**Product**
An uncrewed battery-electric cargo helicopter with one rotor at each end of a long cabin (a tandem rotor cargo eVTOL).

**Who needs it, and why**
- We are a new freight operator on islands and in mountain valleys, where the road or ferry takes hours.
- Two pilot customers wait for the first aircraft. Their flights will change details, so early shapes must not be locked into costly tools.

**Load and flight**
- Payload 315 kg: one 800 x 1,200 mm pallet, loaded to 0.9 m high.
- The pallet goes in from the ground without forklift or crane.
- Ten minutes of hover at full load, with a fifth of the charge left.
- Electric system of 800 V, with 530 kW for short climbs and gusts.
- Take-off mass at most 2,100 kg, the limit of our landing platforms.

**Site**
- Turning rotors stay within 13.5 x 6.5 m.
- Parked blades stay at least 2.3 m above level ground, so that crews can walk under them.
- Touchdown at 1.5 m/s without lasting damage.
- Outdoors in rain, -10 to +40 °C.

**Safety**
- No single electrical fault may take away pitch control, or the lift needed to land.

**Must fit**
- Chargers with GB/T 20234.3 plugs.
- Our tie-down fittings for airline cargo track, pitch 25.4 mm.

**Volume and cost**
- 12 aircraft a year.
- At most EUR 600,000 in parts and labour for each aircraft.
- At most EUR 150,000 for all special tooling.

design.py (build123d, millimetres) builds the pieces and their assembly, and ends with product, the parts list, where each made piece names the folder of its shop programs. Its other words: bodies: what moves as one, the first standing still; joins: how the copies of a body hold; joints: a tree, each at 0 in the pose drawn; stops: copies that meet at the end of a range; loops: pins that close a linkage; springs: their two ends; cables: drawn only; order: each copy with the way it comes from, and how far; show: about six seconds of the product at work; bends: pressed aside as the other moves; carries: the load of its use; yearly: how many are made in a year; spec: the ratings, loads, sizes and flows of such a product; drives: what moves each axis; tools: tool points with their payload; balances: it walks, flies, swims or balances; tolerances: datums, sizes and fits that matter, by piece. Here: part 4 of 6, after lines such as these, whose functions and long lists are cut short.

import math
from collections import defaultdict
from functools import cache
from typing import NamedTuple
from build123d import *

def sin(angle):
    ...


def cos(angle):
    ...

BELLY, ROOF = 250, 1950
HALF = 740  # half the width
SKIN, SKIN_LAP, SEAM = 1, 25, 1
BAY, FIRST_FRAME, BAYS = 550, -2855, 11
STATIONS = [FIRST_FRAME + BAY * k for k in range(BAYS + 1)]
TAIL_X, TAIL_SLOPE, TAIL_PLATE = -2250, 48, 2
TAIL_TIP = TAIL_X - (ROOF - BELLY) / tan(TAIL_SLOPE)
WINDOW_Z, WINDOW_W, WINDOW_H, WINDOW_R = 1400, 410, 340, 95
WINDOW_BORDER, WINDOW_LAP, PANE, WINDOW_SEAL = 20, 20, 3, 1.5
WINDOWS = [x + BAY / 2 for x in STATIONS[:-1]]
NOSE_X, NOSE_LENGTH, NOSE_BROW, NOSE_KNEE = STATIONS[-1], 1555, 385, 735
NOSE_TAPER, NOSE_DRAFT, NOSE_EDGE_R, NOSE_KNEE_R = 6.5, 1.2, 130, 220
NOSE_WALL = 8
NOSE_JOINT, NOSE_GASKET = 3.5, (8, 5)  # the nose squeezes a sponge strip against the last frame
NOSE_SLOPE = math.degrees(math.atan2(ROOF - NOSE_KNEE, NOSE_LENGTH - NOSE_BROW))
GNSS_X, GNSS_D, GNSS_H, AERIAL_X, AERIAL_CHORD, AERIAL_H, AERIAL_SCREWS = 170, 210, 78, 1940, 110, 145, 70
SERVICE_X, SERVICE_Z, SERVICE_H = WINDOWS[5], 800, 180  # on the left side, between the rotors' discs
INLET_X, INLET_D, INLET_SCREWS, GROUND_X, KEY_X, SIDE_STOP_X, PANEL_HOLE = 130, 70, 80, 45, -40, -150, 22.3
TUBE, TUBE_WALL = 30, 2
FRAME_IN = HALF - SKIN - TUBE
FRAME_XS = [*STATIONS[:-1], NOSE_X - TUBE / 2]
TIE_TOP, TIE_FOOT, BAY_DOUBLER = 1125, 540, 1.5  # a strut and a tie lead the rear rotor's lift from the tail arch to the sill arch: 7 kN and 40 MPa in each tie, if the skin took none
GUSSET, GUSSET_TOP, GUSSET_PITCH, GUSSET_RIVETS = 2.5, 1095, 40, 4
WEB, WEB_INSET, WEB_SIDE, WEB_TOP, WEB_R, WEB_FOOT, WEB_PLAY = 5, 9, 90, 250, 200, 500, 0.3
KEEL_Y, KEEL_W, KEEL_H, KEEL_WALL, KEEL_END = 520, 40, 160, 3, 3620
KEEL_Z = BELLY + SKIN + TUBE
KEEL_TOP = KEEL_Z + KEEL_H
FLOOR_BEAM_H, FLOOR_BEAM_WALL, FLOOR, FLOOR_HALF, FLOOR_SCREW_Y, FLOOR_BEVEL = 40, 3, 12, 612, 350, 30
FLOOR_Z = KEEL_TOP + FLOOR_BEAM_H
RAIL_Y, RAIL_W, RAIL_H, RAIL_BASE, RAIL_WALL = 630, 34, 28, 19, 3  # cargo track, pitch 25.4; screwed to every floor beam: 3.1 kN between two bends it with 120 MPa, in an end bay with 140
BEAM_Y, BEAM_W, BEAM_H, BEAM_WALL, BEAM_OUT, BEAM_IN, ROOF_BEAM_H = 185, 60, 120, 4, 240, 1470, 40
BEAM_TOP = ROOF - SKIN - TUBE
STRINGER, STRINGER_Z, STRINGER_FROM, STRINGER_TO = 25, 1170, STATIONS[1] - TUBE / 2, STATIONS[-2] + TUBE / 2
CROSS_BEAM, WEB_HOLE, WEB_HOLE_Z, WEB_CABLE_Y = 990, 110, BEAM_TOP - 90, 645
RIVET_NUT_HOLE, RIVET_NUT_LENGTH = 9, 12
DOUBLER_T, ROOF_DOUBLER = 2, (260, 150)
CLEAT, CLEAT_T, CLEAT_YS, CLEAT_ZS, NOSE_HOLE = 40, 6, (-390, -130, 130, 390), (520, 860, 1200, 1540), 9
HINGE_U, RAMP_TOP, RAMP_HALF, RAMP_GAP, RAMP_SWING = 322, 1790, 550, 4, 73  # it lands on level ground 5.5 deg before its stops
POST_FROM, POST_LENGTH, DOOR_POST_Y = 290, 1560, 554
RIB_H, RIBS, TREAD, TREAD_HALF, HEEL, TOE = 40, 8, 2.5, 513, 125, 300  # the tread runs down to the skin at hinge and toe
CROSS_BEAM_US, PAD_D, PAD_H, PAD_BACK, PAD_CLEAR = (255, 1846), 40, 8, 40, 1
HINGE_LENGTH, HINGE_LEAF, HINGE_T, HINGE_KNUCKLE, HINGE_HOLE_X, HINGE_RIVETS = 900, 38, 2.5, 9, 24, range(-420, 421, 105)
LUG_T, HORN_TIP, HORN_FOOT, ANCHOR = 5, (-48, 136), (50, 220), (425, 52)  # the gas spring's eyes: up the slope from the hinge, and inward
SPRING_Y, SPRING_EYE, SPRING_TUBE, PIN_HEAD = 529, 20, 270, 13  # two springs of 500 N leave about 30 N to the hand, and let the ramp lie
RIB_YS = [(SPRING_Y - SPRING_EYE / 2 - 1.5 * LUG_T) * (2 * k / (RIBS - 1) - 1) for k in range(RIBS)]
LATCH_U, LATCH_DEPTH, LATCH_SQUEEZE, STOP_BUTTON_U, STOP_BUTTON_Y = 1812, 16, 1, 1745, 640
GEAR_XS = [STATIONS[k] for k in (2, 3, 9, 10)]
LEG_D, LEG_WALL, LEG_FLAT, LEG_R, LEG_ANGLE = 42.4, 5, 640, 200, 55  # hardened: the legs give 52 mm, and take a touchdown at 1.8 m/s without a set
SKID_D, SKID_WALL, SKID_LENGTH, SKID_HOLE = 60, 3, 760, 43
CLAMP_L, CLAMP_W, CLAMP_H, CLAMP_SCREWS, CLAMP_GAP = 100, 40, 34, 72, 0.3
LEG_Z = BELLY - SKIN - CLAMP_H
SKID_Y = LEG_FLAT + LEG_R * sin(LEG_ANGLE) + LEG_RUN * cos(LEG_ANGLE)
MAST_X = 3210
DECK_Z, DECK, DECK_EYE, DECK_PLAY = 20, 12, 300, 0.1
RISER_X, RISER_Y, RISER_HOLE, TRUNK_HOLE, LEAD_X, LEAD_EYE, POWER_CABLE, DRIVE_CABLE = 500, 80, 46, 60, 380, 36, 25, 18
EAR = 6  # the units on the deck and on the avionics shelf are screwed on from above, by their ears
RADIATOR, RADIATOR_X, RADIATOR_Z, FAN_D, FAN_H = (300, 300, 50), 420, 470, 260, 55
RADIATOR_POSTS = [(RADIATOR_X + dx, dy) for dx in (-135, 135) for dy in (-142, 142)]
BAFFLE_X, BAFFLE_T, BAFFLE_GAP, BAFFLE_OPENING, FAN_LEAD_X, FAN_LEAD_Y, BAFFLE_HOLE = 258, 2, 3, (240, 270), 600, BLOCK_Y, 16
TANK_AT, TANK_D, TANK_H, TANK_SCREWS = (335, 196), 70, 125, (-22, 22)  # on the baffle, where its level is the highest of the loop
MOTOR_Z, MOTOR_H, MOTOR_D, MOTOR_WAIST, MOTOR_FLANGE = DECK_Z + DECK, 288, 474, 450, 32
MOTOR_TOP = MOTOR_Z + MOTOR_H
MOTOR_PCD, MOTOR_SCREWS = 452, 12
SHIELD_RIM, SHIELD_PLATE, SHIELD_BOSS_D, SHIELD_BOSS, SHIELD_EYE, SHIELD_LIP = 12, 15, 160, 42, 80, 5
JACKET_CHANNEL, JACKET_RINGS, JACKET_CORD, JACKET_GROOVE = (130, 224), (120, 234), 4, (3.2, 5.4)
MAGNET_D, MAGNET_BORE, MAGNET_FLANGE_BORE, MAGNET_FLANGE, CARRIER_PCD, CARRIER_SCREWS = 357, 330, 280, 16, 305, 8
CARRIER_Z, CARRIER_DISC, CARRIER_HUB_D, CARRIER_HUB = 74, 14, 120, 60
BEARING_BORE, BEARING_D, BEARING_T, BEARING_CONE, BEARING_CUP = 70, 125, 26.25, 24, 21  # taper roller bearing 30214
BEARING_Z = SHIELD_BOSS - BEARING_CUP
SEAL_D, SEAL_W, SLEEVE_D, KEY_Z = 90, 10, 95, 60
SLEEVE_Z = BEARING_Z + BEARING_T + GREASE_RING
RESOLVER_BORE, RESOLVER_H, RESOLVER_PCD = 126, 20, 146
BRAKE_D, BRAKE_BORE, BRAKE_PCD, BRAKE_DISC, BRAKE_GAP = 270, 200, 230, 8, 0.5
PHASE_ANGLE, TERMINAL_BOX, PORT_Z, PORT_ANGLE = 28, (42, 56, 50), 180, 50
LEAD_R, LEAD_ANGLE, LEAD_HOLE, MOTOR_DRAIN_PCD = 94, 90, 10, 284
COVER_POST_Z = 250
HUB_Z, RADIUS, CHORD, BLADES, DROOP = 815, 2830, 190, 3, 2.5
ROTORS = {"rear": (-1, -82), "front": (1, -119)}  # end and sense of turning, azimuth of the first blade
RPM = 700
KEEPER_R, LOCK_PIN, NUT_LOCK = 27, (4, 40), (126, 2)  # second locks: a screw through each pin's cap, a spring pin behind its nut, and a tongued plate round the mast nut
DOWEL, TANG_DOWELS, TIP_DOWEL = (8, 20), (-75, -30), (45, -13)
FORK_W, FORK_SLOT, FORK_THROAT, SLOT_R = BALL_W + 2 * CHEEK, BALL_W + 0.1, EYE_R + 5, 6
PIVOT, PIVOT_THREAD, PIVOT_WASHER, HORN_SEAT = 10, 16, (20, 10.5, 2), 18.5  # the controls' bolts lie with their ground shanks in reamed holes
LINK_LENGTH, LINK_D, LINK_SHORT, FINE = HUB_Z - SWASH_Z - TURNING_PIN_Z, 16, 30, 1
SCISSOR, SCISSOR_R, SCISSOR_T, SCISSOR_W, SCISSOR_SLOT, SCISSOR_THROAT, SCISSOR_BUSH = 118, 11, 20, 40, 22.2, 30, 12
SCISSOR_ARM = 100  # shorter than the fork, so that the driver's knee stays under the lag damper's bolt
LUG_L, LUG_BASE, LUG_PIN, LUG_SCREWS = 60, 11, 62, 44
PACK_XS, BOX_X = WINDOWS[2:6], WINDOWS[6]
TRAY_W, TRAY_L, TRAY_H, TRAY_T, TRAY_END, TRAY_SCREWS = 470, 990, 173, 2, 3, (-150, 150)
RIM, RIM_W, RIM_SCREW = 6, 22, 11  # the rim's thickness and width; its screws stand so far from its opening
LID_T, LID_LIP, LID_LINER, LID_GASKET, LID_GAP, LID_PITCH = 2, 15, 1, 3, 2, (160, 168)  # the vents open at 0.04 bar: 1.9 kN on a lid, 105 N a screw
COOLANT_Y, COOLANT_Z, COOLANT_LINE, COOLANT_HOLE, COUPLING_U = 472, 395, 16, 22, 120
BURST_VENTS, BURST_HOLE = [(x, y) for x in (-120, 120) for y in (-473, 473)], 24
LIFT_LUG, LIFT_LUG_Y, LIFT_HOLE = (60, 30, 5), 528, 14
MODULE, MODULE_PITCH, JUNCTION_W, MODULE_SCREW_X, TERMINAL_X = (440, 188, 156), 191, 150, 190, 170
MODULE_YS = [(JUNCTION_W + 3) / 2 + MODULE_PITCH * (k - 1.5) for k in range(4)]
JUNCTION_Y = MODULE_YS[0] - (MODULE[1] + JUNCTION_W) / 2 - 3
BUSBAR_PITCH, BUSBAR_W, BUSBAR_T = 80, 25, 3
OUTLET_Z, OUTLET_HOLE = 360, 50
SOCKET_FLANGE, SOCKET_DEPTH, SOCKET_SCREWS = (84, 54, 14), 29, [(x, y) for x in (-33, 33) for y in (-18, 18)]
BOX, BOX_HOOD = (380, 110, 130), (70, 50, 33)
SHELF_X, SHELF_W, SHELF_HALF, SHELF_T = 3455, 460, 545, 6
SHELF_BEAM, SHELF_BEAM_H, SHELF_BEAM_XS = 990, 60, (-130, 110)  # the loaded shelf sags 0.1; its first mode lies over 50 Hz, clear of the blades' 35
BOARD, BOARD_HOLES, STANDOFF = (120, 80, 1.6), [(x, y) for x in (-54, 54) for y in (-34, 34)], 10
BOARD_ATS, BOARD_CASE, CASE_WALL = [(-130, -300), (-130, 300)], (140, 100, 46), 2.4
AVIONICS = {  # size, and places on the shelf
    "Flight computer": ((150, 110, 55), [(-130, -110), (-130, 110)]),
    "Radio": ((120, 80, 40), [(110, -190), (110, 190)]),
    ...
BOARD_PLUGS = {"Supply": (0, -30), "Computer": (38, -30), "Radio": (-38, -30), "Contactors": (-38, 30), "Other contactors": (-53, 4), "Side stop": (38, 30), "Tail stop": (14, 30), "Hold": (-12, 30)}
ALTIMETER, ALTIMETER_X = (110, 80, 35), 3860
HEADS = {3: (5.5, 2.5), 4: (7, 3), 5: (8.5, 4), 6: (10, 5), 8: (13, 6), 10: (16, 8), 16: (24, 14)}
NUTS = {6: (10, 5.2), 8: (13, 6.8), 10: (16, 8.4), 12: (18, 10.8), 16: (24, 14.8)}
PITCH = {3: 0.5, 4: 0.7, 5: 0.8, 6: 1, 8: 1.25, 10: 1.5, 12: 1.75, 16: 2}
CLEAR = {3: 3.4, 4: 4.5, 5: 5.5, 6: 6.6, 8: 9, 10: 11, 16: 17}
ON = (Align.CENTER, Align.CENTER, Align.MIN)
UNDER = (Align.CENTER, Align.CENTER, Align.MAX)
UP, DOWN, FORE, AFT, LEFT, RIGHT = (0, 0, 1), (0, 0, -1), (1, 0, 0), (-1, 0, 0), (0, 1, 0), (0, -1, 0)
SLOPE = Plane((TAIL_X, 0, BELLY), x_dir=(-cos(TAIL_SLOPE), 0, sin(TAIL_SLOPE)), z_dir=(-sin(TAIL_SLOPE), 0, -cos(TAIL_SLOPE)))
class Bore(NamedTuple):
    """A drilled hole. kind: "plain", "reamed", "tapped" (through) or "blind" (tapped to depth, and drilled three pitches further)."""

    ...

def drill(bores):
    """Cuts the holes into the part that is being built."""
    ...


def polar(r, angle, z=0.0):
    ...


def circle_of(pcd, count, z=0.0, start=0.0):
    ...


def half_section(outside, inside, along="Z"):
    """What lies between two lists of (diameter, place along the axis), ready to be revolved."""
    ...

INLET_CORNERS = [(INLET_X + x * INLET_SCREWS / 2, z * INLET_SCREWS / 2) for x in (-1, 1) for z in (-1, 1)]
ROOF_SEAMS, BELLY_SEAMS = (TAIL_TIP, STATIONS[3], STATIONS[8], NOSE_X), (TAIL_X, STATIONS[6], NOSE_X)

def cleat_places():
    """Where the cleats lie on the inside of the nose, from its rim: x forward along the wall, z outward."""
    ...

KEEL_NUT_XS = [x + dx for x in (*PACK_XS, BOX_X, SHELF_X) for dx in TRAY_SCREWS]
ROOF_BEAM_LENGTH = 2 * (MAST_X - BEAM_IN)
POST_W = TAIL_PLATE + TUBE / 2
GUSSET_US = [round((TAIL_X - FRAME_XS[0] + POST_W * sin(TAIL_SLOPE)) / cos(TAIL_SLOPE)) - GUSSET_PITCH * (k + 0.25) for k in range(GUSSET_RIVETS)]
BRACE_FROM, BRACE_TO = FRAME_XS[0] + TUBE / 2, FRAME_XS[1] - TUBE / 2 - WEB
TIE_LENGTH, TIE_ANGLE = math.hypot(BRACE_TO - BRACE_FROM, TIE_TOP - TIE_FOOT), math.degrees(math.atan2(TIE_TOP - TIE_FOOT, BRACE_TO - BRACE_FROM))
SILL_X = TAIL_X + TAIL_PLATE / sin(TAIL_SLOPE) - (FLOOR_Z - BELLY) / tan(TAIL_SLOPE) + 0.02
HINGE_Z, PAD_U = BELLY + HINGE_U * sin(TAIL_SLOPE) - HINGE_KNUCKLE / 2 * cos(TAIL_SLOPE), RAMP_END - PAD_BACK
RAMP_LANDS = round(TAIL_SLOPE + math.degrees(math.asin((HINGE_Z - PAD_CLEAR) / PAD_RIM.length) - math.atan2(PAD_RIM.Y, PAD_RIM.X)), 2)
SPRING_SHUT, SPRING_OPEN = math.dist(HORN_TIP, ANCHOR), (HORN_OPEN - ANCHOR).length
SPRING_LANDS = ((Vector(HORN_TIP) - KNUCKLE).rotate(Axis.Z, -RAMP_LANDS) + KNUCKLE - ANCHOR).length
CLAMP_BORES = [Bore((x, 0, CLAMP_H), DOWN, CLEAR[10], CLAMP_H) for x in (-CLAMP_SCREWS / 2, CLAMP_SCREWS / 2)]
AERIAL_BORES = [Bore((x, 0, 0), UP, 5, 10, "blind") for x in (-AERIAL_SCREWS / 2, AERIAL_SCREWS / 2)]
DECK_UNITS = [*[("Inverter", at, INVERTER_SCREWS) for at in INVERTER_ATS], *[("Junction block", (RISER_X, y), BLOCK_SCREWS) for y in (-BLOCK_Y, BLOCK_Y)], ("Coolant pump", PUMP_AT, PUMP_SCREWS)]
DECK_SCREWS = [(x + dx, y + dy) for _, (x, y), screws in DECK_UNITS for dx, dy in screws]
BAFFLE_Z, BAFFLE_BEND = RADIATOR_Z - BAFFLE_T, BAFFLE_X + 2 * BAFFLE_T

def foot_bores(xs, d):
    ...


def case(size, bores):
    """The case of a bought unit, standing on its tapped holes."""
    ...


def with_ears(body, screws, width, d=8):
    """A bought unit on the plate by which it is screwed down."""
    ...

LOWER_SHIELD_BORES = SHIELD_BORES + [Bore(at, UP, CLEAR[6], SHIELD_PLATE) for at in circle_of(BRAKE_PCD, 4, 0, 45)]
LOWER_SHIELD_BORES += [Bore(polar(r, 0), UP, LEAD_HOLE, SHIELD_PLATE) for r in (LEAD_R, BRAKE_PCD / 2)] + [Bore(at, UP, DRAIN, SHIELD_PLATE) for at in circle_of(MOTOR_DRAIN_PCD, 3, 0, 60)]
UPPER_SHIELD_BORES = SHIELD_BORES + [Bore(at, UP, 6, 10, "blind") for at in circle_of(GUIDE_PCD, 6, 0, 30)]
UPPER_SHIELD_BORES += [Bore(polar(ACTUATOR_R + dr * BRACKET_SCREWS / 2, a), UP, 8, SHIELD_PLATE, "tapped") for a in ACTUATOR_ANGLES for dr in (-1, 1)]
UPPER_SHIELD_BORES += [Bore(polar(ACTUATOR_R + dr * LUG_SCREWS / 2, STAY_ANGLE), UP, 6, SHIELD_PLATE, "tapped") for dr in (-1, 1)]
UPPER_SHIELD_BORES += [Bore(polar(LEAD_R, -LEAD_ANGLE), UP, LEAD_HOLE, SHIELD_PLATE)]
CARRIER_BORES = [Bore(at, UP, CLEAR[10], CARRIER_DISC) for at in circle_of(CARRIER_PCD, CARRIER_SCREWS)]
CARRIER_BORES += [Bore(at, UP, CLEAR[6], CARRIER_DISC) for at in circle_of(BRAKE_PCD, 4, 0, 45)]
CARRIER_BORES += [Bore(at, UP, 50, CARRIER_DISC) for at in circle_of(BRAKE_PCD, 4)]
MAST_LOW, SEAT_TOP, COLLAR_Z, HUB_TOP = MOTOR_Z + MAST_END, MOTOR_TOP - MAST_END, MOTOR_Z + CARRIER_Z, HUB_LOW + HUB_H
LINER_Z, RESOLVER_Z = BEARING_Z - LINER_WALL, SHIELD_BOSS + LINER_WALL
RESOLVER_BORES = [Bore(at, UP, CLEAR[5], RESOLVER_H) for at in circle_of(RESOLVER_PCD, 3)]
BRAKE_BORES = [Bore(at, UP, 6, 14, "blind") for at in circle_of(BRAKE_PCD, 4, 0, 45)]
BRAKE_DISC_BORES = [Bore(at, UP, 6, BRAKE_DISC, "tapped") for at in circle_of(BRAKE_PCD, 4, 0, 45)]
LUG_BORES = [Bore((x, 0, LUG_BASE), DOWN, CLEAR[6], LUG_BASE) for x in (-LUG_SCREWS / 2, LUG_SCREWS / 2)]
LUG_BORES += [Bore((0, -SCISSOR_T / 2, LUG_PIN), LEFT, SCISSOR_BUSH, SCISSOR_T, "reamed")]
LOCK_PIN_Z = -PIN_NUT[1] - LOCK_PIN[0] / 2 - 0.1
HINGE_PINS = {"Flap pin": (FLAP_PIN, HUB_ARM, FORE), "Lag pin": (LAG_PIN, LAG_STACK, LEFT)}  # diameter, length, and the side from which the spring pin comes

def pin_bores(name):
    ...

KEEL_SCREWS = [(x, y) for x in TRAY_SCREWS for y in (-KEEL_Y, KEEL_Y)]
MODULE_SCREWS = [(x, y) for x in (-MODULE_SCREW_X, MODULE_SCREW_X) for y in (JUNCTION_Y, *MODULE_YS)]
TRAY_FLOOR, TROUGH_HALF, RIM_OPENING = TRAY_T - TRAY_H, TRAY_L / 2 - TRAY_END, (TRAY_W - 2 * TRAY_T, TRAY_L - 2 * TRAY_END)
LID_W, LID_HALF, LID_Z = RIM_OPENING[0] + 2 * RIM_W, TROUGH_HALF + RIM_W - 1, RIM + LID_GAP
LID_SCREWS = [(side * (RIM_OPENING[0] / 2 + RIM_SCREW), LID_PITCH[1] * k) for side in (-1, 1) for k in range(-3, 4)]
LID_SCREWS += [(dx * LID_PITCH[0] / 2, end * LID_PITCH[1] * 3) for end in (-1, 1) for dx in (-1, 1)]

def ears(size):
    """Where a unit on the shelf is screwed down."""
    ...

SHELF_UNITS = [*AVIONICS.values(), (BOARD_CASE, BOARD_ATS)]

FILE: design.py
def make_board_case():
    """It covers a power board, whose leads leave through sealing sleeves; what condenses in it runs out under its rim."""
    length, width, height = BOARD_CASE
    with BuildPart() as cover:
        add(with_ears(case(BOARD_CASE, []), ears(BOARD_CASE), 24, 5))
        with BuildSketch():
            RectangleRounded(length - 2 * CASE_WALL, width - 2 * CASE_WALL, 2)
        extrude(amount=height - CASE_WALL, mode=Mode.SUBTRACT)
        drill([Bore((*at, height), DOWN, LEAD_HOLE, CASE_WALL) for at in BOARD_PLUGS.values()])
    return cover.part


def terminals(width):
    """Where a busbar to the next or the last module is screwed on."""
    return [(x, y * (width + 3 - BUSBAR_PITCH) / 2) for x, y in ((TERMINAL_X, -1), (-TERMINAL_X, 1))]


def module_bores(width):
    return foot_bores((-MODULE_SCREW_X, MODULE_SCREW_X), 6) + [Bore((x, y, MODULE[2]), DOWN, 6, 12, "blind") for x in (-TERMINAL_X, TERMINAL_X) for _, y in terminals(width)]


def make_busbar():
    with BuildPart() as bar:
        with BuildSketch():
            RectangleRounded(BUSBAR_W, BUSBAR_PITCH + BUSBAR_W, 4)
            with GridLocations(0, BUSBAR_PITCH, 1, 2):
                Circle(CLEAR[6] / 2, mode=Mode.SUBTRACT)
        extrude(amount=BUSBAR_T)
    return bar.part


def make_distribution_box():
    """It hangs outside a keel by its ear; z = 0 is the keel's top."""
    length, width, height = BOX
    with BuildPart() as box:
        with Locations((0, KEEL_W / 2 + 2 + width / 2, 4)):
            Box(length, width, height, align=UNDER)
        with Locations((0, 5, 0)):
            Box(length, KEEL_W, 4, align=ON)
        with Locations((0, KEEL_W / 2 + 2 + width / 2, 4)):
            Box(*BOX_HOOD, align=ON)  # hood over the terminals of the charge cable
        drill([Bore((x, 0, 0), UP, CLEAR[6], 4) for x in TRAY_SCREWS])
    return box.part


def avionics(name):
    size = AVIONICS[name][0]
    return with_ears(case(size, []), ears(size), size[1] - 20, 5)


def make_power_board():
    with BuildPart() as board:
        with BuildSketch():
            Rectangle(*BOARD[:2])
            with Locations(*BOARD_HOLES):
                Circle(1.6, mode=Mode.SUBTRACT)
        extrude(amount=BOARD[2])
    return board.part


# Fasteners


def hexagon(across, height, z=0.0):
    with BuildPart() as prism:
        with BuildSketch(Plane.XY.offset(z)):
            RegularPolygon(across / 2, 6, major_radius=False)
        extrude(amount=height)
    return prism.part


def socket_screw(outline, key, depth):
    top = outline[-1][1]
    with BuildPart() as screw:
        revolve(half_section(outline, [(0, outline[0][1]), (0, top)]), Axis.Z)
        add(hexagon(key, depth, top - depth), mode=Mode.SUBTRACT)
    return screw.part


def cap_screw(d, length):
    head, key = HEADS[d]
    return socket_screw([(d - 1.2, -length), (d, 0.6 - length), (d, 0), (head, 0), (head, 0.9 * d), (head - 0.18 * d, d)], key, 0.55 * d)


def pivot_bolt(grip):
    """Its ground shank spans all that it passes."""
    (head, key), tip = HEADS[PIVOT], -grip - PIVOT_THREAD
    return socket_screw([(PIVOT - 1.2, tip), (PIVOT, 0.6 + tip), (PIVOT, -grip), (PIVOT - 0.03, -grip), (PIVOT - 0.03, 0), (head, 0), (head, 0.9 * PIVOT), (head - 0.18 * PIVOT, PIVOT)], key, 0.55 * PIVOT)


def button_screw(d, length):
    return socket_screw([(d - 1.2, -length), (d, 0.6 - length), (d, 0), (1.9 * d, 0), (1.9 * d, 0.08 * d), (1.7 * d, 0.22 * d), (0.76 * d, 0.55 * d)], 0.6 * d, 0.35 * d)


def hexagon_screw(d, length, across, height):
    with BuildPart() as screw:
        revolve(half_section([(d - 1.2, -length), (d, 0.6 - length), (d, 0)], [(0, -length), (0, 0)]), Axis.Z)
        add(hexagon(across, height))
    return screw.part


def countersunk_screw(d, length):
    return socket_screw([(d - 1.2, -length), (d, 0.6 - length), (d, -0.62 * d), (2.24 * d, 0)], 4, 2.5)


def shoulder_screw(d, length, thread, reach, head, height, key):
    neck = thread - 1.4 * PITCH[thread]
    return socket_screw([(thread - 1.2, -reach), (thread, 0.6 - reach), (thread, -0.22 * reach), (neck, -0.22 * reach), (neck, 0), (d - 0.4, 0), (d - 0.03, 0.2), (d - 0.03, length), (head, length),
                         (head, length + height)], key, 0.6 * height)


def nut(d, across, height, collar=0.0):
    with BuildPart() as part:
        add(hexagon(across, height))
        if collar:
            Cylinder(across / 2 - 0.5, height + collar, align=ON)
        Cylinder(d / 2, height + collar, align=ON, mode=Mode.SUBTRACT)
    return part.part


def dowel(d, length):
    with BuildPart() as pin:
        Cylinder(d / 2, length, align=ON)
        chamfer(pin.edges().filter_by(GeomType.CIRCLE), d / 10)
    return pin.part


def lock_nut(d):
    return nut(d, *NUTS[d], 0.3 * d)


def make_rivet_nut():
    """As set in a wall of 3; its reduced head lies flush."""
    d, low = RIVET_NUT_HOLE, -RIVET_NUT_LENGTH
    with BuildPart() as body:
        revolve(half_section([(d, low), (d, -5), (1.35 * d, -5), (1.35 * d, -KEEL_WALL), (d, -KEEL_WALL), (d, 0)], [(6, low), (6, -5), (7.2, -5), (7.2, 0)]), Axis.Z)
    return body.part


def make_rivet():
    grip = HINGE_T + TAIL_PLATE
    with BuildPart() as rivet:
        revolve(half_section([(4.8, -grip - 4), (7, -grip - 2), (7, -grip), (4.8, -grip), (4.8, 0), (9.5, 0), (9.5, 0.6), (4, 1.6)], [(0, -grip - 4), (0, 1.6)]), Axis.Z)
    return rivet.part


# Where each copy stands, what it moves with, how it is joined, and how it comes to its place

PLACES, BODIES, WHERE = defaultdict(list), defaultdict(list), {}
JOINS, JOINTS, LOOPS, STOPS, SPRINGS, BENDS, DRIVES = [], [], [], [], [], [], []
AIRFRAME, ORIGIN = "airframe", Location()
THROUGH_TAIL, NOSE_RIM = (-7600, 0, 0), Pos(NOSE_X + NOSE_JOINT, 0, 0)
FLIP, ACROSS, HALF_TURN = Rot(180, 0, 0), Rot(-90, 0, 0), Rot(0, 0, 180)  # ACROSS turns z to +y


def put(piece, place, body=AIRFRAME):
    PLACES[piece].append(place)
    copy = f"{piece}-{len(PLACES[piece])}"
    BODIES[body].append(copy)
    WHERE[copy] = place
    return copy


def point(place, at=(0, 0, 0)):
    return [round(v, 4) for v in (place * Pos(at)).position]


def way(place, along=UP):
    return [round(v, 6) for v in (place * Pos(along)).position - place.position]


def aim(at, along):
    return Plane(at, z_dir=along).location


def step(copies, along, travel, place=ORIGIN):
    return {"put": [copies] if isinstance(copies, str) else list(copies), "from": way(place, along), "travel": travel}


def moves(copies, *path, place=ORIGIN):
    return {"put": [copies] if isinstance(copies, str) else list(copies), "path": [way(place, move) for move in path]}


def group(name, first, *steps):
    return {"group": name, "steps": [{"put": [first] if isinstance(first, str) else list(first)}, *steps]}


def fit(piece, places, body=AIRFRAME, travel=None):
    """Fasteners that all come along their own axis, as one step."""
    return step([put(piece, place, body) for place in places], UP, travel or float(piece.rpartition("x")[2]) + 3, places[0])


def carry_in(piece, places, *path, body=AIRFRAME, place=ORIGIN):
    """Fasteners that have to be brought in round a corner."""
    return moves([put(piece, at, body) for at in places], *path, place=place)


def join(kind, copy, *others):
    JOINS.extend([copy, other, kind] for other in others)


def joint(name, kind, on, body, place, axis=UP, at=(0, 0, 0), **more):
    JOINTS.append({"name": name, "type": kind, "on": on, "moves": body, "at": point(place, at), "axis": way(place, axis), **more})


def fork_bolt(place, body, *approach):
    """Bolt and nut through a fork and the ball in it; y is the bolt's axis. approach: their way on from there, if it isn't open."""
    return [carry_in(piece, [place * ACROSS * turn * Pos(0, 0, FORK_W / 2)], (0, travel, 0), *approach, body=body, place=place)
            for piece, turn, travel in (("Pivot bolt 10x44", ORIGIN, 63), ("Washer M10", FLIP, -20), ("Lock nut M10", FLIP * Pos(0, 0, PIVOT_WASHER[2]), -20))]


def pin_locks(pin, body):
    """The screw through a hinge pin's cap, and the spring pin behind its nut."""
    name = pin.rpartition("-")[0]
    keeper = pin_bores(name)[0]
    lock = fit("Lock pin", [WHERE[pin] * aim((0, 0, LOCK_PIN_Z), HINGE_PINS[name][2]) * Pos(0, 0, -LOCK_PIN[1] / 2)], body, 60)
    join("press", pin, *lock["put"])
    return [fit("Screw M6x20" if name == "Flap pin" else "Screw M6x16", [WHERE[pin] * Pos(keeper.at)], body), lock]


def push_in(piece, host, places):
    """Grommets that all come the same way."""
    pushed = fit(piece, places, travel=50)
    join("press", host, *pushed["put"])
    return pushed


def rivet_nuts(host, points):
    nuts = fit("Rivet nut", [Pos(at) for at in points], travel=20)
    join("stake", host, *nuts["put"])
    return nuts


def build_structure():
    """The welded frame, from the tail forward (TIG)."""
    keels = [put("Keel beam", Pos(0, side * KEEL_Y, KEEL_Z + KEEL_H / 2)) for side in (-1, 1)]
    upright = lambda x: Plane.YZ.offset(x).location
    steps, frames, webs = [{"put": keels}], [put("Tail arch", Pos(FRAME_XS[0], 0, 0))], []
    for k, x in enumerate(FRAME_XS[1:], 1):
        floor_beam = put("Floor beam", Pos(x, -FRAME_IN, KEEL_TOP + FLOOR_BEAM_H / 2) * Rot(0, 0, 90))
        frames.append(put("Ring frame" if k > 1 else "Sill arch", Pos(x, 0, 0)))
        steps += [step(floor_beam, UP, 100), step(frames[-1], FORE, KEEL_END - x + 50)]
        join("weld", floor_beam, frames[-1], *keels)
        if k > 1:
            join("weld", frames[-1], *keels)
        if k in (1, BAYS - 1, BAYS):
            webs.append(put("Nose bulkhead" if k == BAYS else "Cabin bulkhead", upright(x - TUBE / 2 - WEB if k == 1 else x + TUBE / 2)))
            steps.append(step(webs[-1], AFT if k == 1 else FORE, 1200))
            join("weld", webs[-1], frames[-1])
    tail_web = put("Tail bulkhead", upright(FRAME_XS[0] - TUBE / 2 - WEB))
    beams = {end: [put("Drive beam", Pos(end * MAST_X, y, BEAM_TOP - BEAM_H / 2) * Rot(0, 0, 90 + 90 * end)) for y in (-BEAM_Y, BEAM_Y)] for end in (-1, 1)}
    roof_beams = [put("Roof beam", Pos(-ROOF_BEAM_LENGTH / 2, y, BEAM_TOP - ROOF_BEAM_H / 2)) for y in (-BEAM_Y, BEAM_Y)]
    steps += [step(roof_beams, FORE, 5500), step(beams[-1], AFT, 1800), step(beams[1], FORE, 2000), step(frames[0], UP, 1000), step(tail_web, AFT, 700)]
    join("weld", tail_web, frames[0])
    for rear, middle, front in zip(beams[-1], roof_beams, beams[1]):
        join("weld", rear, *frames[:3], tail_web, webs[0], middle)
        join("weld", middle, *frames[3:9])
        join("weld", front, *frames[9:], *webs[1:], middle)
    for side in (-1, 1):
        stringer = put("Stringer", Pos(STRINGER_FROM, side * (FRAME_IN - STRINGER / 2), STRINGER_Z))
        steps.append(moves(stringer, (0, -200 * side, 0), (-6200, 0, 0)))
        join("weld", stringer, *frames[1:-1])
        y = side * (FRAME_IN + STRINGER / 2)
        braces = [put("Tail strut", Pos(BRACE_FROM, y, STRINGER_Z)), put("Tail tie", Pos(BRACE_FROM, y, TIE_TOP) * Rot(0, TIE_ANGLE, 0))]
        gusset = put("Tail gusset", Plane.XZ.offset(-side * (FRAME_IN - GUSSET / 2) - GUSSET / 2).location)
        steps += [step(braces, (0, side, 0), 50), moves(gusset, (0, -20 * side, 0), (0, 0, -400))]
        join("weld", frames[0], *braces, gusset)
        join("weld", webs[0], *braces)
    for x in GEAR_XS:
        blocks = [put("Gear block", Pos(x + dx * CLAMP_SCREWS / 2, side * KEEL_Y, BELLY)) for side in (-1, 1) for dx in (-1, 1)]
        steps.append(step(blocks, DOWN, 50))
        for k, block in enumerate(blocks):
            join("weld", block, keels[k // 2])
    for k, web, end in ((0, tail_web, -1), (1, webs[0], -1), (BAYS - 1, webs[1], 1), (BAYS, webs[2], 1)):
        brace = put("Cross beam", Pos(FRAME_XS[k], -CROSS_BEAM / 2, BEAM_TOP - BEAM_H - TUBE / 2) * Rot(0, 0, 90))
        join("weld", brace, web, *beams[end])
        steps.append(moves(brace, (0, 0, -300), (200, 0, 0), (0, 2 * HALF, 0)))
    cleats = [put("Nose cleat", NOSE_RIM * at.location * Pos(0, 0, -CLEAT_T)) for at in cleat_places()]
    join("weld", webs[2], *cleats)
    steps.append(step(cleats, FORE, 30))
    for keel, side, xs in zip(keels, (-1, 1), (PACK_XS[::2], PACK_XS[1::2])):
        steps += [push_in("Cable bush", keel, [aim((x, side * (KEEL_Y + KEEL_W / 2), OUTLET_Z), (0, side, 0)) for x in xs]), rivet_nuts(keel, [(x, side * KEEL_Y, KEEL_TOP) for x in KEEL_NUT_XS])]
    steps += [rivet_nuts(f"Floor beam-{k}", [(x, side * y, FLOOR_Z) for side in (-1, 1) for y in (RAIL_Y, FLOOR_SCREW_Y)[: 1 + (1 < k < BAYS)]]) for k, x in enumerate(FRAME_XS[1:], 1)]
    for web, x, holes in ((webs[1], FRAME_XS[-2], [(0, WEB_HOLE_Z)]), (webs[2], FRAME_XS[-1], [(0, WEB_HOLE_Z), (-WEB_CABLE_Y, OUTLET_Z), (WEB_CABLE_Y, OUTLET_Z)])):
        steps.append(push_in("Web grommet", web, [aim((x + TUBE / 2 + WEB, y, z), FORE) for y, z in holes]))
    return steps, frames


def build_skin(frames):
    """Skins are bonded to the frames with epoxy, panes and seals with polyurethane."""
    steps, sides = [], []
    for side, name in ((-1, "right"), (1, "left")):
        turn = Rot(0, 0, 90 + 90 * side)
        skins = [(put(f"Tail skin {name}", Pos(TAIL_X, 0, 0)), TAIL_TIP, STATIONS[0]), (put(f"Aft skin {name}", Pos(TAIL_X, 0, 0)), STATIONS[0], STATIONS[2])]
        skins += [(put("Short side skin", Pos(x, 0, 0) * turn), x - BAY / 2, x + BAY / 2) for x in WINDOWS[2:5]]
        skins += [(put("Service skin" if (side, x) == (1, STATIONS[6]) else "Side skin", Pos(x, 0, 0) * turn), x - BAY, x + BAY) for x in STATIONS[6::2]]
        outward = [Pos(x, side * HALF, WINDOW_Z) * Rot(-90 * side, 0, 0) for x in WINDOWS]
        panes, seals = [put("Window", at * Pos(0, 0, -SKIN - PANE)) for at in outward], [put("Window seal", at) for at in outward]
        for skin, start, end in skins:
            join("glue", skin, *[f for f, x in zip(frames, STATIONS) if start <= x <= end], *[c for x, *pair in zip(WINDOWS, panes, seals) if start < x < end for c in pair])
        aft, doubler = skins[1][0], put("Bay doubler", Plane.XZ.offset(-side * (HALF - SKIN - BAY_DOUBLER / 2) - BAY_DOUBLER / 2).location)
        join("glue", aft, doubler)
        steps += [group(f"aft skin {name}", aft, step(doubler, (0, -side, 0), 300)), step(f"@aft skin {name}", (0, side, 0), 400)]
        steps += [step([s[0] for s in skins if s[0] != aft], (0, side, 0), 400), moves(panes, (0, -300 * side, 0), (-7200, 0, 0)), step(seals, (0, side, 0), 20)]
        sides += skins
    for names, seams, z, along, piece, first in ((("Rear roof skin", "Middle roof skin", "Front roof skin"), ROOF_SEAMS, ROOF, UP, "Roof strap", 0),
                                                 (("Rear belly skin", "Front belly skin"), BELLY_SEAMS, BELLY - SKIN, DOWN, "Belly strap", 2)):
        straps = [put(piece, Pos(x, 0, z - along[2] * SKIN)) for x in FRAME_XS[first:]]
        strips = [put(name, Pos((start + end) / 2, 0, z)) for name, start, end in zip(names, seams, seams[1:])]
        steps += [step(straps, along, 20), step(strips, along, 50)]
        for strap, hoop in zip(straps, frames[first:]):
            join("glue", strap, hoop)
        for strip, start, end in zip(strips, seams, seams[1:]):
            join("glue", strip, *[skin for skin, a, b in sides if a < end and b > start], *[strap for strap, x in zip(straps, FRAME_XS[first:]) if start <= x <= end])
    for end, roof in ((-1, "Rear roof skin-1"), (1, "Front roof skin-1")):
        for piece, ys in (("Riser grommet", (-RISER_Y, RISER_Y)), ("Trunk grommet", (0,))):
            steps.append(push_in(piece, roof, [Pos(end * (MAST_X - RISER_X), y, ROOF + SKIN) for y in ys]))
    for name, x, roof in (("Satellite antenna", GNSS_X, "Middle roof skin-1"), ("Blade antenna", AERIAL_X, "Front roof skin-1")):
        under = Pos(x, 0, ROOF - DOUBLER_T)
        doubler = put("Aerial doubler", under)
        join("glue", doubler, roof)
        steps += [moves(doubler, (0, 0, -400), THROUGH_TAIL), step(put(name, Pos(x, 0, ROOF + SKIN)), UP, 20), fit("Button screw M5x10", [under * Pos(b.at) * FLIP for b in AERIAL_BORES])]
    outside = Pos(SERVICE_X, HALF, SERVICE_Z) * ACROSS
    inside = outside * Pos(0, 0, -SKIN - DOUBLER_T)
    backing = put("Service plate", inside)
    join("glue", backing, "Service skin-1")
    from_cabin = [(0, -400, 0), (0, 0, 400), THROUGH_TAIL]
    return steps + [moves(backing, *from_cabin), moves(put("Charge inlet", inside * Pos(INLET_X, 0, 0)), *from_cabin), fit("Button screw M5x10", [outside * Pos(at) for at in INLET_CORNERS]),
                    step([put(piece, outside * Pos(x, 0, 0)) for piece, x in (("Ground socket", GROUND_X), ("Master switch", KEY_X), ("Stop button", SIDE_STOP_X))], LEFT, 60),
                    carry_in("Panel nut", [inside * Pos(x, 0, 0) * FLIP for x in (GROUND_X, KEY_X, SIDE_STOP_X)], *from_cabin)]


def build_gear():
    steps = []
    for k, pair in enumerate((GEAR_XS[:2], GEAR_XS[2:]), 1):
        tubes = [put("Cross tube", Pos(x, 0, LEG_Z)) for x in pair]
        seats = [Pos(x, side * KEEL_Y, LEG_Z) for x in pair for side in (-1, 1)]
        bench, plugs, halves = [], [], []
        for side in (-1, 1):
            at = Pos(sum(pair) / 2, side * SKID_Y, SKID_D / 2) * Rot(side * (90 - LEG_ANGLE), 0, 0)
            skid = put("Skid", at)
            join("weld", skid, *tubes)
            bench.append(step(skid, DOWN, 60, at))
            for end in (-1, 1):
                plugs.append(fit("Skid plug", [at * aim((end * SKID_LENGTH / 2, 0, 0), (end, 0, 0))], travel=20))
                join("press", plugs[-1]["put"][0], skid)
        for turn in (ORIGIN, FLIP):
            halves.append([[put(piece, at * turn) for at in seats] for piece in ("Gear clamp", "Clamp rubber")])
            for clamp, rubber in zip(*halves[-1]):
                join("glue", clamp, rubber)
        steps += [*[step(saddles, DOWN, 40) for saddles in halves[0]], group(f"gear {k}", tubes, *bench, *plugs), step(f"@gear {k}", DOWN, 100), *[step(caps, DOWN, 40) for caps in halves[1][::-1]],
                  fit("Screw M10x90", [at * FLIP * Pos(b.at) for at in seats for b in CLAMP_BORES])]
    return steps

def build_avionics():
    """The units go in from the hold with the nose on, as they are changed in service."""
    shelf = Pos(SHELF_X, 0, KEEL_TOP)
    top, sheet, out = shelf * Pos(0, 0, SHELF_T), put("Avionics shelf", shelf), [(0, 0, 450), THROUGH_TAIL]
    beams = [put("Shelf beam", shelf * Pos(x, -SHELF_BEAM / 2, -SHELF_BEAM_H / 2) * Rot(0, 0, 90)) for x in SHELF_BEAM_XS]
    join("weld", sheet, *beams)
    corners = [Pos(at) * Pos(hole) for at in BOARD_ATS for hole in BOARD_HOLES]
    boards = [top * Pos(at) * turn for at, turn in zip(BOARD_ATS, (HALF_TURN, ORIGIN))]
    bench = [step(beams, DOWN, 80), fit("Standoff", [top * at for at in corners], travel=30), fit("Screw M3x10", [shelf * at * FLIP for at in corners])]
    units = [carry_in("Power board", [at * Pos(0, 0, STANDOFF) for at in boards], *out), carry_in("Screw M3x6", [top * at * Pos(0, 0, STANDOFF + BOARD[2]) for at in corners], *out)]
    for k, at in enumerate(boards, 1):
        cover = put("Board case", at)
        units += [group(f"board case {k}", cover, push_in("Lead grommet", cover, [at * Pos(*plug, BOARD_CASE[2]) for plug in BOARD_PLUGS.values()])), moves(f"@board case {k}", *out)]
    units += [carry_in(name, [top * Pos(at) for at in places], *out) for name, (_, places) in AVIONICS.items()]
    units.append(carry_in("Screw M5x12", [top * Pos(at) * Pos(*ear, EAR) for size, places in SHELF_UNITS for at in places for ear in ears(size)], *out))
    gasket = put("Nose gasket", Plane.YZ.offset(NOSE_X).location)
    join("glue", gasket, FRAMES[-1])
    nose = put("Nose", NOSE_RIM)
    altimeter = put("Radar altimeter", NOSE_RIM * Pos(0, 0, BELLY + NOSE_WALL) * Rot(0, -NOSE_DRAFT, 0) * Pos(ALTIMETER_X - NOSE_X, 0, 0))
    slope = NOSE_RIM * Plane((NOSE_LENGTH, 0, NOSE_KNEE), x_dir=(-cos(NOSE_SLOPE), 0, sin(NOSE_SLOPE)), z_dir=(sin(NOSE_SLOPE), 0, cos(NOSE_SLOPE))).location
    panel, trim = put("Nose panel", slope), put("Nose trim", slope * Pos(0, 0, PANE))
    join("glue", nose, altimeter, panel)
    join("glue", panel, trim)
    walls = defaultdict(list)
    for at in cleat_places():
        walls[tuple(way(at.location))].append(NOSE_RIM * at.location * Pos(0, 0, NOSE_WALL * at.z_dir.dot(Vector(0, at.z_dir.Y, at.z_dir.Z).normalized())))
    screws = [s for seats in walls.values() for s in (fit("Wide washer M5", seats, travel=10), fit("Button screw M5x16", [at * Pos(0, 0, 1.2) for at in seats]))]
    return [group("shelf", sheet, *bench), step("@shelf", FORE, 600), fit("Screw M6x20", [top * Pos(at) for at in KEEL_SCREWS]), step(gasket, FORE, 600),
            group("nose", nose, moves(altimeter, (0, 0, 50), (-900, 0, 0)), step(panel, UP, 20, slope), step(trim, UP, 20, slope)), step("@nose", FORE, 700), *screws, *units]


def build_batteries():
    """Packs of channel A have their outlet on the right, those of channel B on the left."""
    steps = []
    for k, x in enumerate(PACK_XS):
        pack = Pos(x, 0, KEEL_TOP) * Rot(0, 0, 180 * (k % 2))
        floor = pack * Pos(0, 0, TRAY_FLOOR)
        units = [put("Junction unit", floor * Pos(0, JUNCTION_Y, 0)), *[put("Cell module", floor * Pos(0, y, 0)) for y in MODULE_YS]]
        links = [floor * Pos(TERMINAL_X * (-1) ** n, y - MODULE_PITCH / 2, MODULE[2]) for n, y in enumerate(MODULE_YS)]
        lid, outlet = pack * Pos(0, 0, LID_Z), pack * Pos(0, -TRAY_L / 2, OUTLET_Z - KEEL_TOP) * Rot(90, 0, 0)
        tray, rim, gasket = put("Battery tray", pack * Pos(0, 0, -TRAY_H)), put("Tray rim", pack), put("Lid gasket", pack * Pos(0, 0, RIM))
        ends = [put(piece, pack * turn * Plane.XZ.offset(TROUGH_HALF).location) for piece, turn in (("Tray socket end", ORIGIN), ("Tray end", HALF_TURN))]
        cover, liner = put("Battery lid", lid), put("Lid liner", lid * Pos(0, 0, -LID_LINER))
        lugs = [put("Lifting lug", pack * Pos(0, side * LIFT_LUG_Y + LIFT_LUG[2] / 2, RIM) * Rot(90, 0, 0)) for side in (-1, 1)]
        join("weld", tray, *ends)
        join("weld", rim, tray, *ends, *lugs)
        join("glue", rim, gasket)
        join("glue", cover, liner)
        case_steps = [step(ends[0], RIGHT, 20, pack), step(ends[1], LEFT, 20, pack), step(rim, UP, 20), step(lugs, UP, 40), moves(put("Pack socket", outlet), (0, 20, 0), (0, 0, 200), place=pack),
                      fit("Button screw M5x10", [outlet * Pos(at) for at in SOCKET_SCREWS])]
        side = (-1, 1)[k % 2]
        plug = put("Pack plug", Plane(point(outlet), x_dir=FORE, z_dir=(0, side, 0)).location)
        walls = [[pack * aim((end * TRAY_W / 2, y, COOLANT_Z - KEEL_TOP), (end, 0, 0)) for y in (-COOLANT_Y, COOLANT_Y)] for end in (-1, 1)]
        fittings = [push_in("Blind grommet" if holes[0].position.X > PACK_XS[-1] else "Hose grommet", tray, holes) for holes in walls]  # the hoses end in the foremost pack
        vents = fit("Burst vent", [floor * Pos(at) for at in BURST_VENTS], travel=200)
        join("press", tray, *vents["put"])
        steps += [group(f"pack {k + 1}", tray, *case_steps, vents, *fittings, step(units, UP, 200),
                        fit("Button screw M6x12", [floor * Pos(*at, -TRAY_T) * FLIP for at in MODULE_SCREWS]),
                        step([put("Busbar", at) for at in links], UP, 30), fit("Screw M6x12", [at * Pos(0, dy * BUSBAR_PITCH / 2, BUSBAR_T) for at in links for dy in (-1, 1)]),
                        step(gasket, UP, 50), group(f"lid {k + 1}", cover, step(liner, DOWN, 30)), step(f"@lid {k + 1}", UP, 70),
                        fit("Lid screw", [pack * Pos(*at, RIM) for at in LID_SCREWS], travel=15)),
                  moves(f"@pack {k + 1}", (0, 0, 270), THROUGH_TAIL), carry_in("Screw M6x20", [pack * Pos(*at, RIM) for at in KEEL_SCREWS], (0, 0, 250), THROUGH_TAIL),
                  moves(plug, (0, 72 * side, 0), (0, 0, 400), (0, -200 * side, 0), THROUGH_TAIL)]
    boxes = [Pos(BOX_X, side * KEEL_Y, KEEL_TOP) * Rot(0, 0, 90 - 90 * side) for side in (-1, 1)]
    steps += [moves(put("Distribution box", at), (0, 0, 300), (0, -200 * side, 0), THROUGH_TAIL) for side, at in zip((-1, 1), boxes)]
    steps.append(carry_in("Screw M6x16", [at * Pos(x, 0, 4) for at in boxes for x in TRAY_SCREWS], (0, 0, 250), THROUGH_TAIL))
    panels = [put("Floor panel" if k else "Rear floor panel", Pos(x, 0, FLOOR_Z)) for k, x in enumerate(STATIONS[2::2])]
    rails = [Pos(0, side * RAIL_Y, FLOOR_Z) for side in (-1, 1)]
    seats = [Pos(x, side * FLOOR_SCREW_Y, FLOOR_Z + FLOOR) for x in STATIONS[2:-1] for side in (-1, 1)]
    return steps + [step([put("Cargo rail", at) for at in rails], AFT, 7200), fit("Countersunk screw M6x30", [at * Pos(x, 0, RAIL_BASE) for at in rails for x in FRAME_XS[1:]]),
                    step(panels, AFT, 7200), fit("Wide washer M6", seats, travel=10), fit("Button screw M6x30", [at * Pos(0, 0, 1.6) for at in seats])]


def build_tail():
    """The ramp hangs on a piano hinge, balanced by two gas springs and held shut by a quarter-turn latch."""
    slope = SLOPE.location
    hinge = slope * Pos(HINGE_U, 0, 0)
    plate = put("Tail plate", slope)
    posts = [put("Tail post", slope * Pos(POST_FROM, y, -POST_W) * (FLIP if y < 0 else ORIGIN)) for y in (-DOOR_POST_Y, DOOR_POST_Y, TUBE / 2 + SKIN - HALF, HALF - SKIN - TUBE / 2)]
    braces = [put("Cross beam", slope * Pos(u, -CROSS_BEAM / 2, -TAIL_PLATE - TUBE / 2) * Rot(0, 0, 90)) for u in CROSS_BEAM_US]
    join("weld", plate, *posts, *braces)
    join("glue", posts[2], "Tail skin right-1", "Aft skin right-1")
    join("glue", posts[3], "Tail skin left-1", "Aft skin left-1")
    join("glue", plate, "Keel beam-1", "Keel beam-2")
    sill = put("Sill plate", Pos(SILL_X, 0, FLOOR_Z))
    join("weld", plate, sill)
    join("glue", sill, "Floor beam-1")
    edge = lambda y: hinge * Pos(0, y - LUG_T / 2, 0) * ACROSS
    skin = put("Ramp skin", hinge, "ramp")
    ribs = [put("Ramp rib", edge(y) * Pos(0, TAIL_PLATE, 0), "ramp") for y in RIB_YS]
    tread = put("Ramp tread", hinge * Pos(0, 0, -TAIL_PLATE - RIB_H) * FLIP, "ramp")
    pads = [put("Ramp pad", hinge * Pos(PAD_U, y, 0), "ramp") for y in (RIB_YS[1], 0, RIB_YS[-2])]
    join("weld", skin, *ribs)
    join("glue", tread, *ribs)
    join("glue", skin, *pads)
    anchors = [put("Spring anchor", edge(side * (SPRING_Y + (SPRING_EYE + LUG_T) / 2))) for side in (-1, 1)]
    stops = [put("Ramp stop", edge(side * (SPRING_Y + (SPRING_EYE + LUG_T) / 2))) for side in (-1, 1)]
    horns = [put("Ramp horn", edge(side * (SPRING_Y - (SPRING_EYE + LUG_T) / 2)), "ramp") for side in (-1, 1)]
    latch, button = slope * Pos(LATCH_U, 0, 0), slope * Pos(STOP_BUTTON_U, STOP_BUTTON_Y, 0)
    couplings = [slope * Pos(COUPLING_U, y, 0) for y in (-COOLANT_Y, COOLANT_Y)]
    behind = Pos(0, 0, -TAIL_PLATE) * FLIP
    handle, tongue = put("Latch handle", latch, "latch"), put("Latch tongue", latch, "latch")
    leaves = [put("Hinge fixed leaf", hinge), put("Hinge ramp leaf", hinge, "ramp")]
    rivets = [fit("Rivet", [hinge * Pos(side * HINGE_HOLE_X, y, HINGE_T) for y in HINGE_RIVETS], body, 14) for side, body in ((-1, AIRFRAME), (1, "ramp"))]
    bench = [step(posts + braces, DOWN, 50, slope), step(anchors + stops, DOWN, 80, slope), step(sill, FORE, 100),
             step([put("Stop button", button), *[put("Coolant coupling", at) for at in couplings]], UP, 60, slope), fit("Panel nut", [at * behind for at in (button, *couplings)], travel=50),
             group("ramp", skin, step(ribs, DOWN, 50, slope), step(horns, DOWN, 80, slope), step(tread, DOWN, 200, slope), step(pads, UP, 20, slope)), moves("@ramp", (0, 0, 50), (100, 0, 0), (0, 0, 200), place=slope),
             step(leaves, UP, 20, slope), *rivets, step([put("Latch body", latch), handle, tongue], UP, 30, slope), fit("Panel nut", [latch * behind], travel=25)]
    joint("latch", "hinge", AIRFRAME, "latch", latch, range=[0, 90], holds_by=[tongue, pads[1]])  # in flight the lock in its handle holds it too
    joint("ramp", "hinge", AIRFRAME, "ramp", hinge, LEFT, (0, 0, HINGE_KNUCKLE / 2), range=[-RAMP_LANDS, 0], after={"latch": 90}, holds_by=[tongue, pads[1]])  # on level ground
    BENDS.append([pads[1], tongue])
    STOPS.append({"joint": "ramp", "at": 0, "between": [skin, posts[0]]})
    lean = math.degrees(math.atan2(HORN_TIP[1] - ANCHOR[1], HORN_TIP[0] - ANCHOR[0]))
    for k, (side, name) in enumerate(((-1, "right"), (1, "left"))):
        join("weld", posts[k], anchors[k], stops[k])
        join("weld", horns[k], ribs[-k])
        base, tip = (hinge * Pos(0, side * SPRING_Y, 0) * ACROSS * Pos(at) * Rot(0, 0, lean) for at in (ANCHOR, HORN_TIP))
        tube, piston = f"{name} spring tube", f"{name} spring rod"
        spring = [put("Gas spring tube", base, tube), put("Gas spring rod", tip, piston)]
        bench.append(step(spring, DOWN, 200, slope))
        for at, body, toward in ((base, AIRFRAME, -side), (tip, "ramp", side)):
            seat = at * Rot(90 - 90 * toward, 0, 0) * Pos(0, 0, -SPRING_EYE / 2)
            bench += [fit("Shoulder screw 8x20", [seat], body, 35), fit("Nut M6", [seat * FLIP * Pos(0, 0, LUG_T)], body, 10)]
        joint(tube, "hinge", AIRFRAME, tube, base, range=[-25, 25])
        joint(piston, "slide", tube, piston, tip, FORE, range=[math.floor(100 * (SPRING_LANDS - SPRING_SHUT)) / 100, 0])  # the part of its stroke of 200 that the ramp uses on level ground
        LOOPS.append({"between": [piston, "ramp"], "at": point(tip), "axis": way(tip)})
    gussets = [fit("Rivet", [slope * aim((u, side * (FRAME_IN - GUSSET), -POST_W), (0, -side, 0)) for u in GUSSET_US], travel=14) for side in (-1, 1)]
    return [group("tail", plate, *bench), step("@tail", AFT, 1700), *gussets]


def build_motor(name, pylon, head):
    """The motor on its deck, round the mast. The resolver rotors are bonded with retaining compound."""
    motor, mast = pylon * Pos(0, 0, MOTOR_Z), f"{name} mast"
    shields = []
    for end, face in (("lower", motor), ("upper", motor * Pos(0, 0, MOTOR_H) * FLIP)):
        shield = put(f"{end.title()} shield", face)
        seal, liner, cup = put("Mast seal", face * Pos(0, 0, SHIELD_LIP)), put("Cup liner", face), put("Bearing cup", face * Pos(0, 0, BEARING_Z))
        join("press", shield, seal, liner)
        join("press", liner, cup)
        steps = [step(seal, UP, 50, face), step(liner, UP, 40, face), step(cup, UP, 40, face), step(put("Resolver stator", face * Pos(0, 0, RESOLVER_Z)), UP, 30, face),
                 fit("Screw M5x35", [face * Pos(b.at) * Pos(0, 0, RESOLVER_Z + RESOLVER_H) for b in RESOLVER_BORES])]
        if end == "lower":
            steps += [step(put("Brake magnet", face * Pos(0, 0, SHIELD_PLATE)), UP, 60, face), fit("Screw M6x25", [face * Pos(b.at) * FLIP for b in BRAKE_BORES])]
        leads = [face * Pos(b.at) * FLIP for b in (LOWER_SHIELD_BORES if end == "lower" else UPPER_SHIELD_BORES) if (b.d, b.kind) == (LEAD_HOLE, "plain")]
        steps.append(push_in("Lead grommet", shield, leads))
        shields.append(group(f"{name} {end} shield", shield, *steps))
    shaft, web = put("Mast", head, mast), head * Pos(0, 0, COLLAR_Z)
    carrier, magnets = put("Rotor carrier", web, mast), put("Magnet ring", head * Pos(0, 0, MOTOR_Z), mast)
    core = [step(carrier, DOWN, 150), step(magnets, UP, 850), fit("Screw M10x30", [web * Pos(b.at) * FLIP for b in CARRIER_BORES[:CARRIER_SCREWS]], mast),
            step(put("Brake disc", web * Pos(0, 0, -BRAKE_DISC), mast), DOWN, 100), fit("Screw M6x20", [web * Pos(b.at) * Pos(0, 0, CARRIER_DISC) for b in BRAKE_DISC_BORES], mast)]
    for piece, face, travel in (("Short sleeve", head * Pos(0, 0, MOTOR_Z), 100), ("Long sleeve", head * Pos(0, 0, MOTOR_TOP) * FLIP, 750)):
        spacer, sensor = put(piece, face * Pos(0, 0, SLEEVE_Z), mast), put("Resolver rotor", face * Pos(0, 0, RESOLVER_Z + 8), mast)
        guard, cone = put("Grease ring", face * Pos(0, 0, BEARING_Z + BEARING_T), mast), put("Bearing cone", face * Pos(0, 0, BEARING_Z), mast)
        key = fit("Dowel 8x20", [face * aim((SLEEVE_D / 2 - 0.3 - DOWEL[1], 0, KEY_Z), FORE)], mast, 25)
        core += [step(spacer, DOWN, travel, face), key, *[step(copy, DOWN, travel, face) for copy in (sensor, guard, cone)]]
        join("glue", sensor, spacer)
        join("press", shaft, cone, *key["put"])
    housing, stator = put("Motor housing", motor), put("Stator", motor)
    jacket = group(f"{name} stator", stator, *[step(put("Jacket ring", motor * Pos(0, 0, z)), along, 130) for z, along in zip(JACKET_RINGS, (DOWN, UP))])
    fittings = [fit("Hose barb", [motor * aim(polar(MOTOR_WAIST / 2, side * PORT_ANGLE, PORT_Z), polar(1, side * PORT_ANGLE))], travel=15) for side in (-1, 1)]
    fittings += [fit("Cover post", [motor * aim(polar(MOTOR_D / 2, side * 105, COVER_POST_Z), polar(1, side * 105))], travel=15) for side in (-1, 1)]
    rim = circle_of(MOTOR_PCD, MOTOR_SCREWS)
    deck = pylon * Pos(0, 0, DECK_Z)
    joint(f"{name} rotor", "hinge", AIRFRAME, mast, pylon, (0, 0, ROTORS[name][0]), (0, 0, HUB_Z))
    DRIVES.append({"joint": f"{name} rotor", "by": [stator, magnets], "rated": 2500, "peak": 4300, "speed": 6 * RPM, "brake": True})  # a parking brake that closes only under power
    return put("Drive deck", deck), [
        shields[0], step(f"@{name} lower shield", UP, 50), step(housing, UP, 100), fit("Screw M10x40", [deck * Pos(at) * FLIP for at in rim]), jacket, step(f"@{name} stator", UP, 300),
        group(f"{name} motor rotor", shaft, *core), step(f"@{name} motor rotor", UP, 320), shields[1], step(f"@{name} upper shield", UP, 650),
        fit("Screw M10x40", [motor * Pos(at) * Pos(0, 0, MOTOR_H) for at in rim]), *fittings]


def build_cooling(name, pylon):
    deck, baffle = pylon * Pos(0, 0, MOTOR_Z), pylon * Pos(0, 0, BAFFLE_Z)
    tank, sheet = pylon * Pos(*TANK_AT, RADIATOR_Z), put("Baffle", baffle)
    units = [put(piece, deck * Pos(at)) for piece, at, _ in DECK_UNITS]
    return [step([*units, *[put("Radiator post", deck * Pos(at)) for at in RADIATOR_POSTS]], UP, 400), fit("Screw M8x25", [deck * Pos(*at, -DECK) * FLIP for at in RADIATOR_POSTS]),
            fit("Screw M8x16", [deck * Pos(*at, EAR) for at in DECK_SCREWS]),
            group(f"{name} baffle", sheet, push_in("Baffle grommet", sheet, [pylon * Pos(FAN_LEAD_X, y, RADIATOR_Z) for y in (-FAN_LEAD_Y, FAN_LEAD_Y)]), step(put("Coolant tank", tank), UP, 200),
                  fit("Screw M8x16", [tank * Pos(x, 0, -BAFFLE_T) * FLIP for x in TANK_SCREWS])), step(f"@{name} baffle", UP, 100),
            step(put("Radiator", pylon * Pos(RADIATOR_X, 0, RADIATOR_Z)), UP, 250), fit("Screw M8x20", [pylon * Pos(*at, RADIATOR_Z + 4) for at in RADIATOR_POSTS])]


def rod_end(place, body, piece="Rod end", jam="Jam nut M10"):
    """A rod end with its jam nut. The ball belongs to what its bolt is in."""
    return put(piece, place, body), fit(jam, [place * FLIP * Pos(0, 0, LINK_SHORT - 5)], body, 30)


def build_scissor(name, plane, pin, ball, base, ring_body):
    """Two links in the plane (x, z), from a lug's pin to a ball in a swashplate ring; the knee points outward."""
    a, b = Vector(pin[0], 0, pin[1]), Vector(ball[0], 0, ball[1])
    out = Vector(b.Z - a.Z, 0, a.X - b.X).normalized()
    to_knee = ((b - a).length ** 2 + SCISSOR**2 - SCISSOR_ARM**2) / (2 * (b - a).length)
    knee = a + (b - a).normalized() * to_knee + out * math.copysign(math.sqrt(SCISSOR**2 - to_knee**2), out.X)
    toward = lambda p, q: Rot(0, math.degrees(math.atan2(q.X - p.X, q.Z - p.Z)), 0)
    fork, arm = f"{name} fork", f"{name} arm"
    at_fork, at_arm = plane * Pos(a) * toward(a, knee), plane * Pos(knee) * toward(knee, b)
    link = put("Scissor arm", at_arm, arm)
    end, jam = rod_end(plane * Pos(b) * toward(knee, b), arm)

    def bushes(place, body, host):
        steps = [fit("Scissor bush", [place * turn * Pos(0, 0, SCISSOR_T / 2)], body, 10) for turn in (ACROSS, ACROSS * FLIP)]
        join("press", host, *[s["put"][0] for s in steps])
        return steps

    def pivot(place):
        seat = place * ACROSS * Pos(0, 0, -SCISSOR_W / 2)
        return [fit("Shoulder screw 10x40", [seat], fork, 60), fit("Lock nut M8", [seat * FLIP], fork, 15)]

    foot = plane * Pos(a) * (Rot(0, 0, 0) if b.Z > a.Z else FLIP) * Pos(0, 0, -LUG_PIN)
    lug = put("Scissor lug", foot, base)
    mount = [group(f"{name} lug", lug, *bushes(at_fork, base, lug)), step(f"@{name} lug", UP, 20, foot),
             fit("Screw M6x25" if b.Z > a.Z else "Screw M6x20", [foot * Pos(bore.at) for bore in LUG_BORES[:2]], base)]
    steps = [group(name, [end, put("Rod end ball", plane * Pos(b), ring_body)], jam, step(link, DOWN, 30, at_arm), *bushes(at_arm, arm, link),
                   step(put("Scissor fork", at_fork, fork), DOWN, 60, at_fork), *pivot(at_arm)),
             step(f"@{name}", FORE, 120, plane), *pivot(at_fork), *fork_bolt(plane * Pos(b), ring_body, (80, 0, 0))]
    joint(fork, "hinge", base, fork, at_fork, LEFT, range=[-30, 30])
    joint(arm, "hinge", fork, arm, at_arm, LEFT, range=[-50, 50])
    LOOPS.append({"between": [arm, ring_body], "at": point(plane * Pos(b)), "type": "ball"})
    return mount, steps
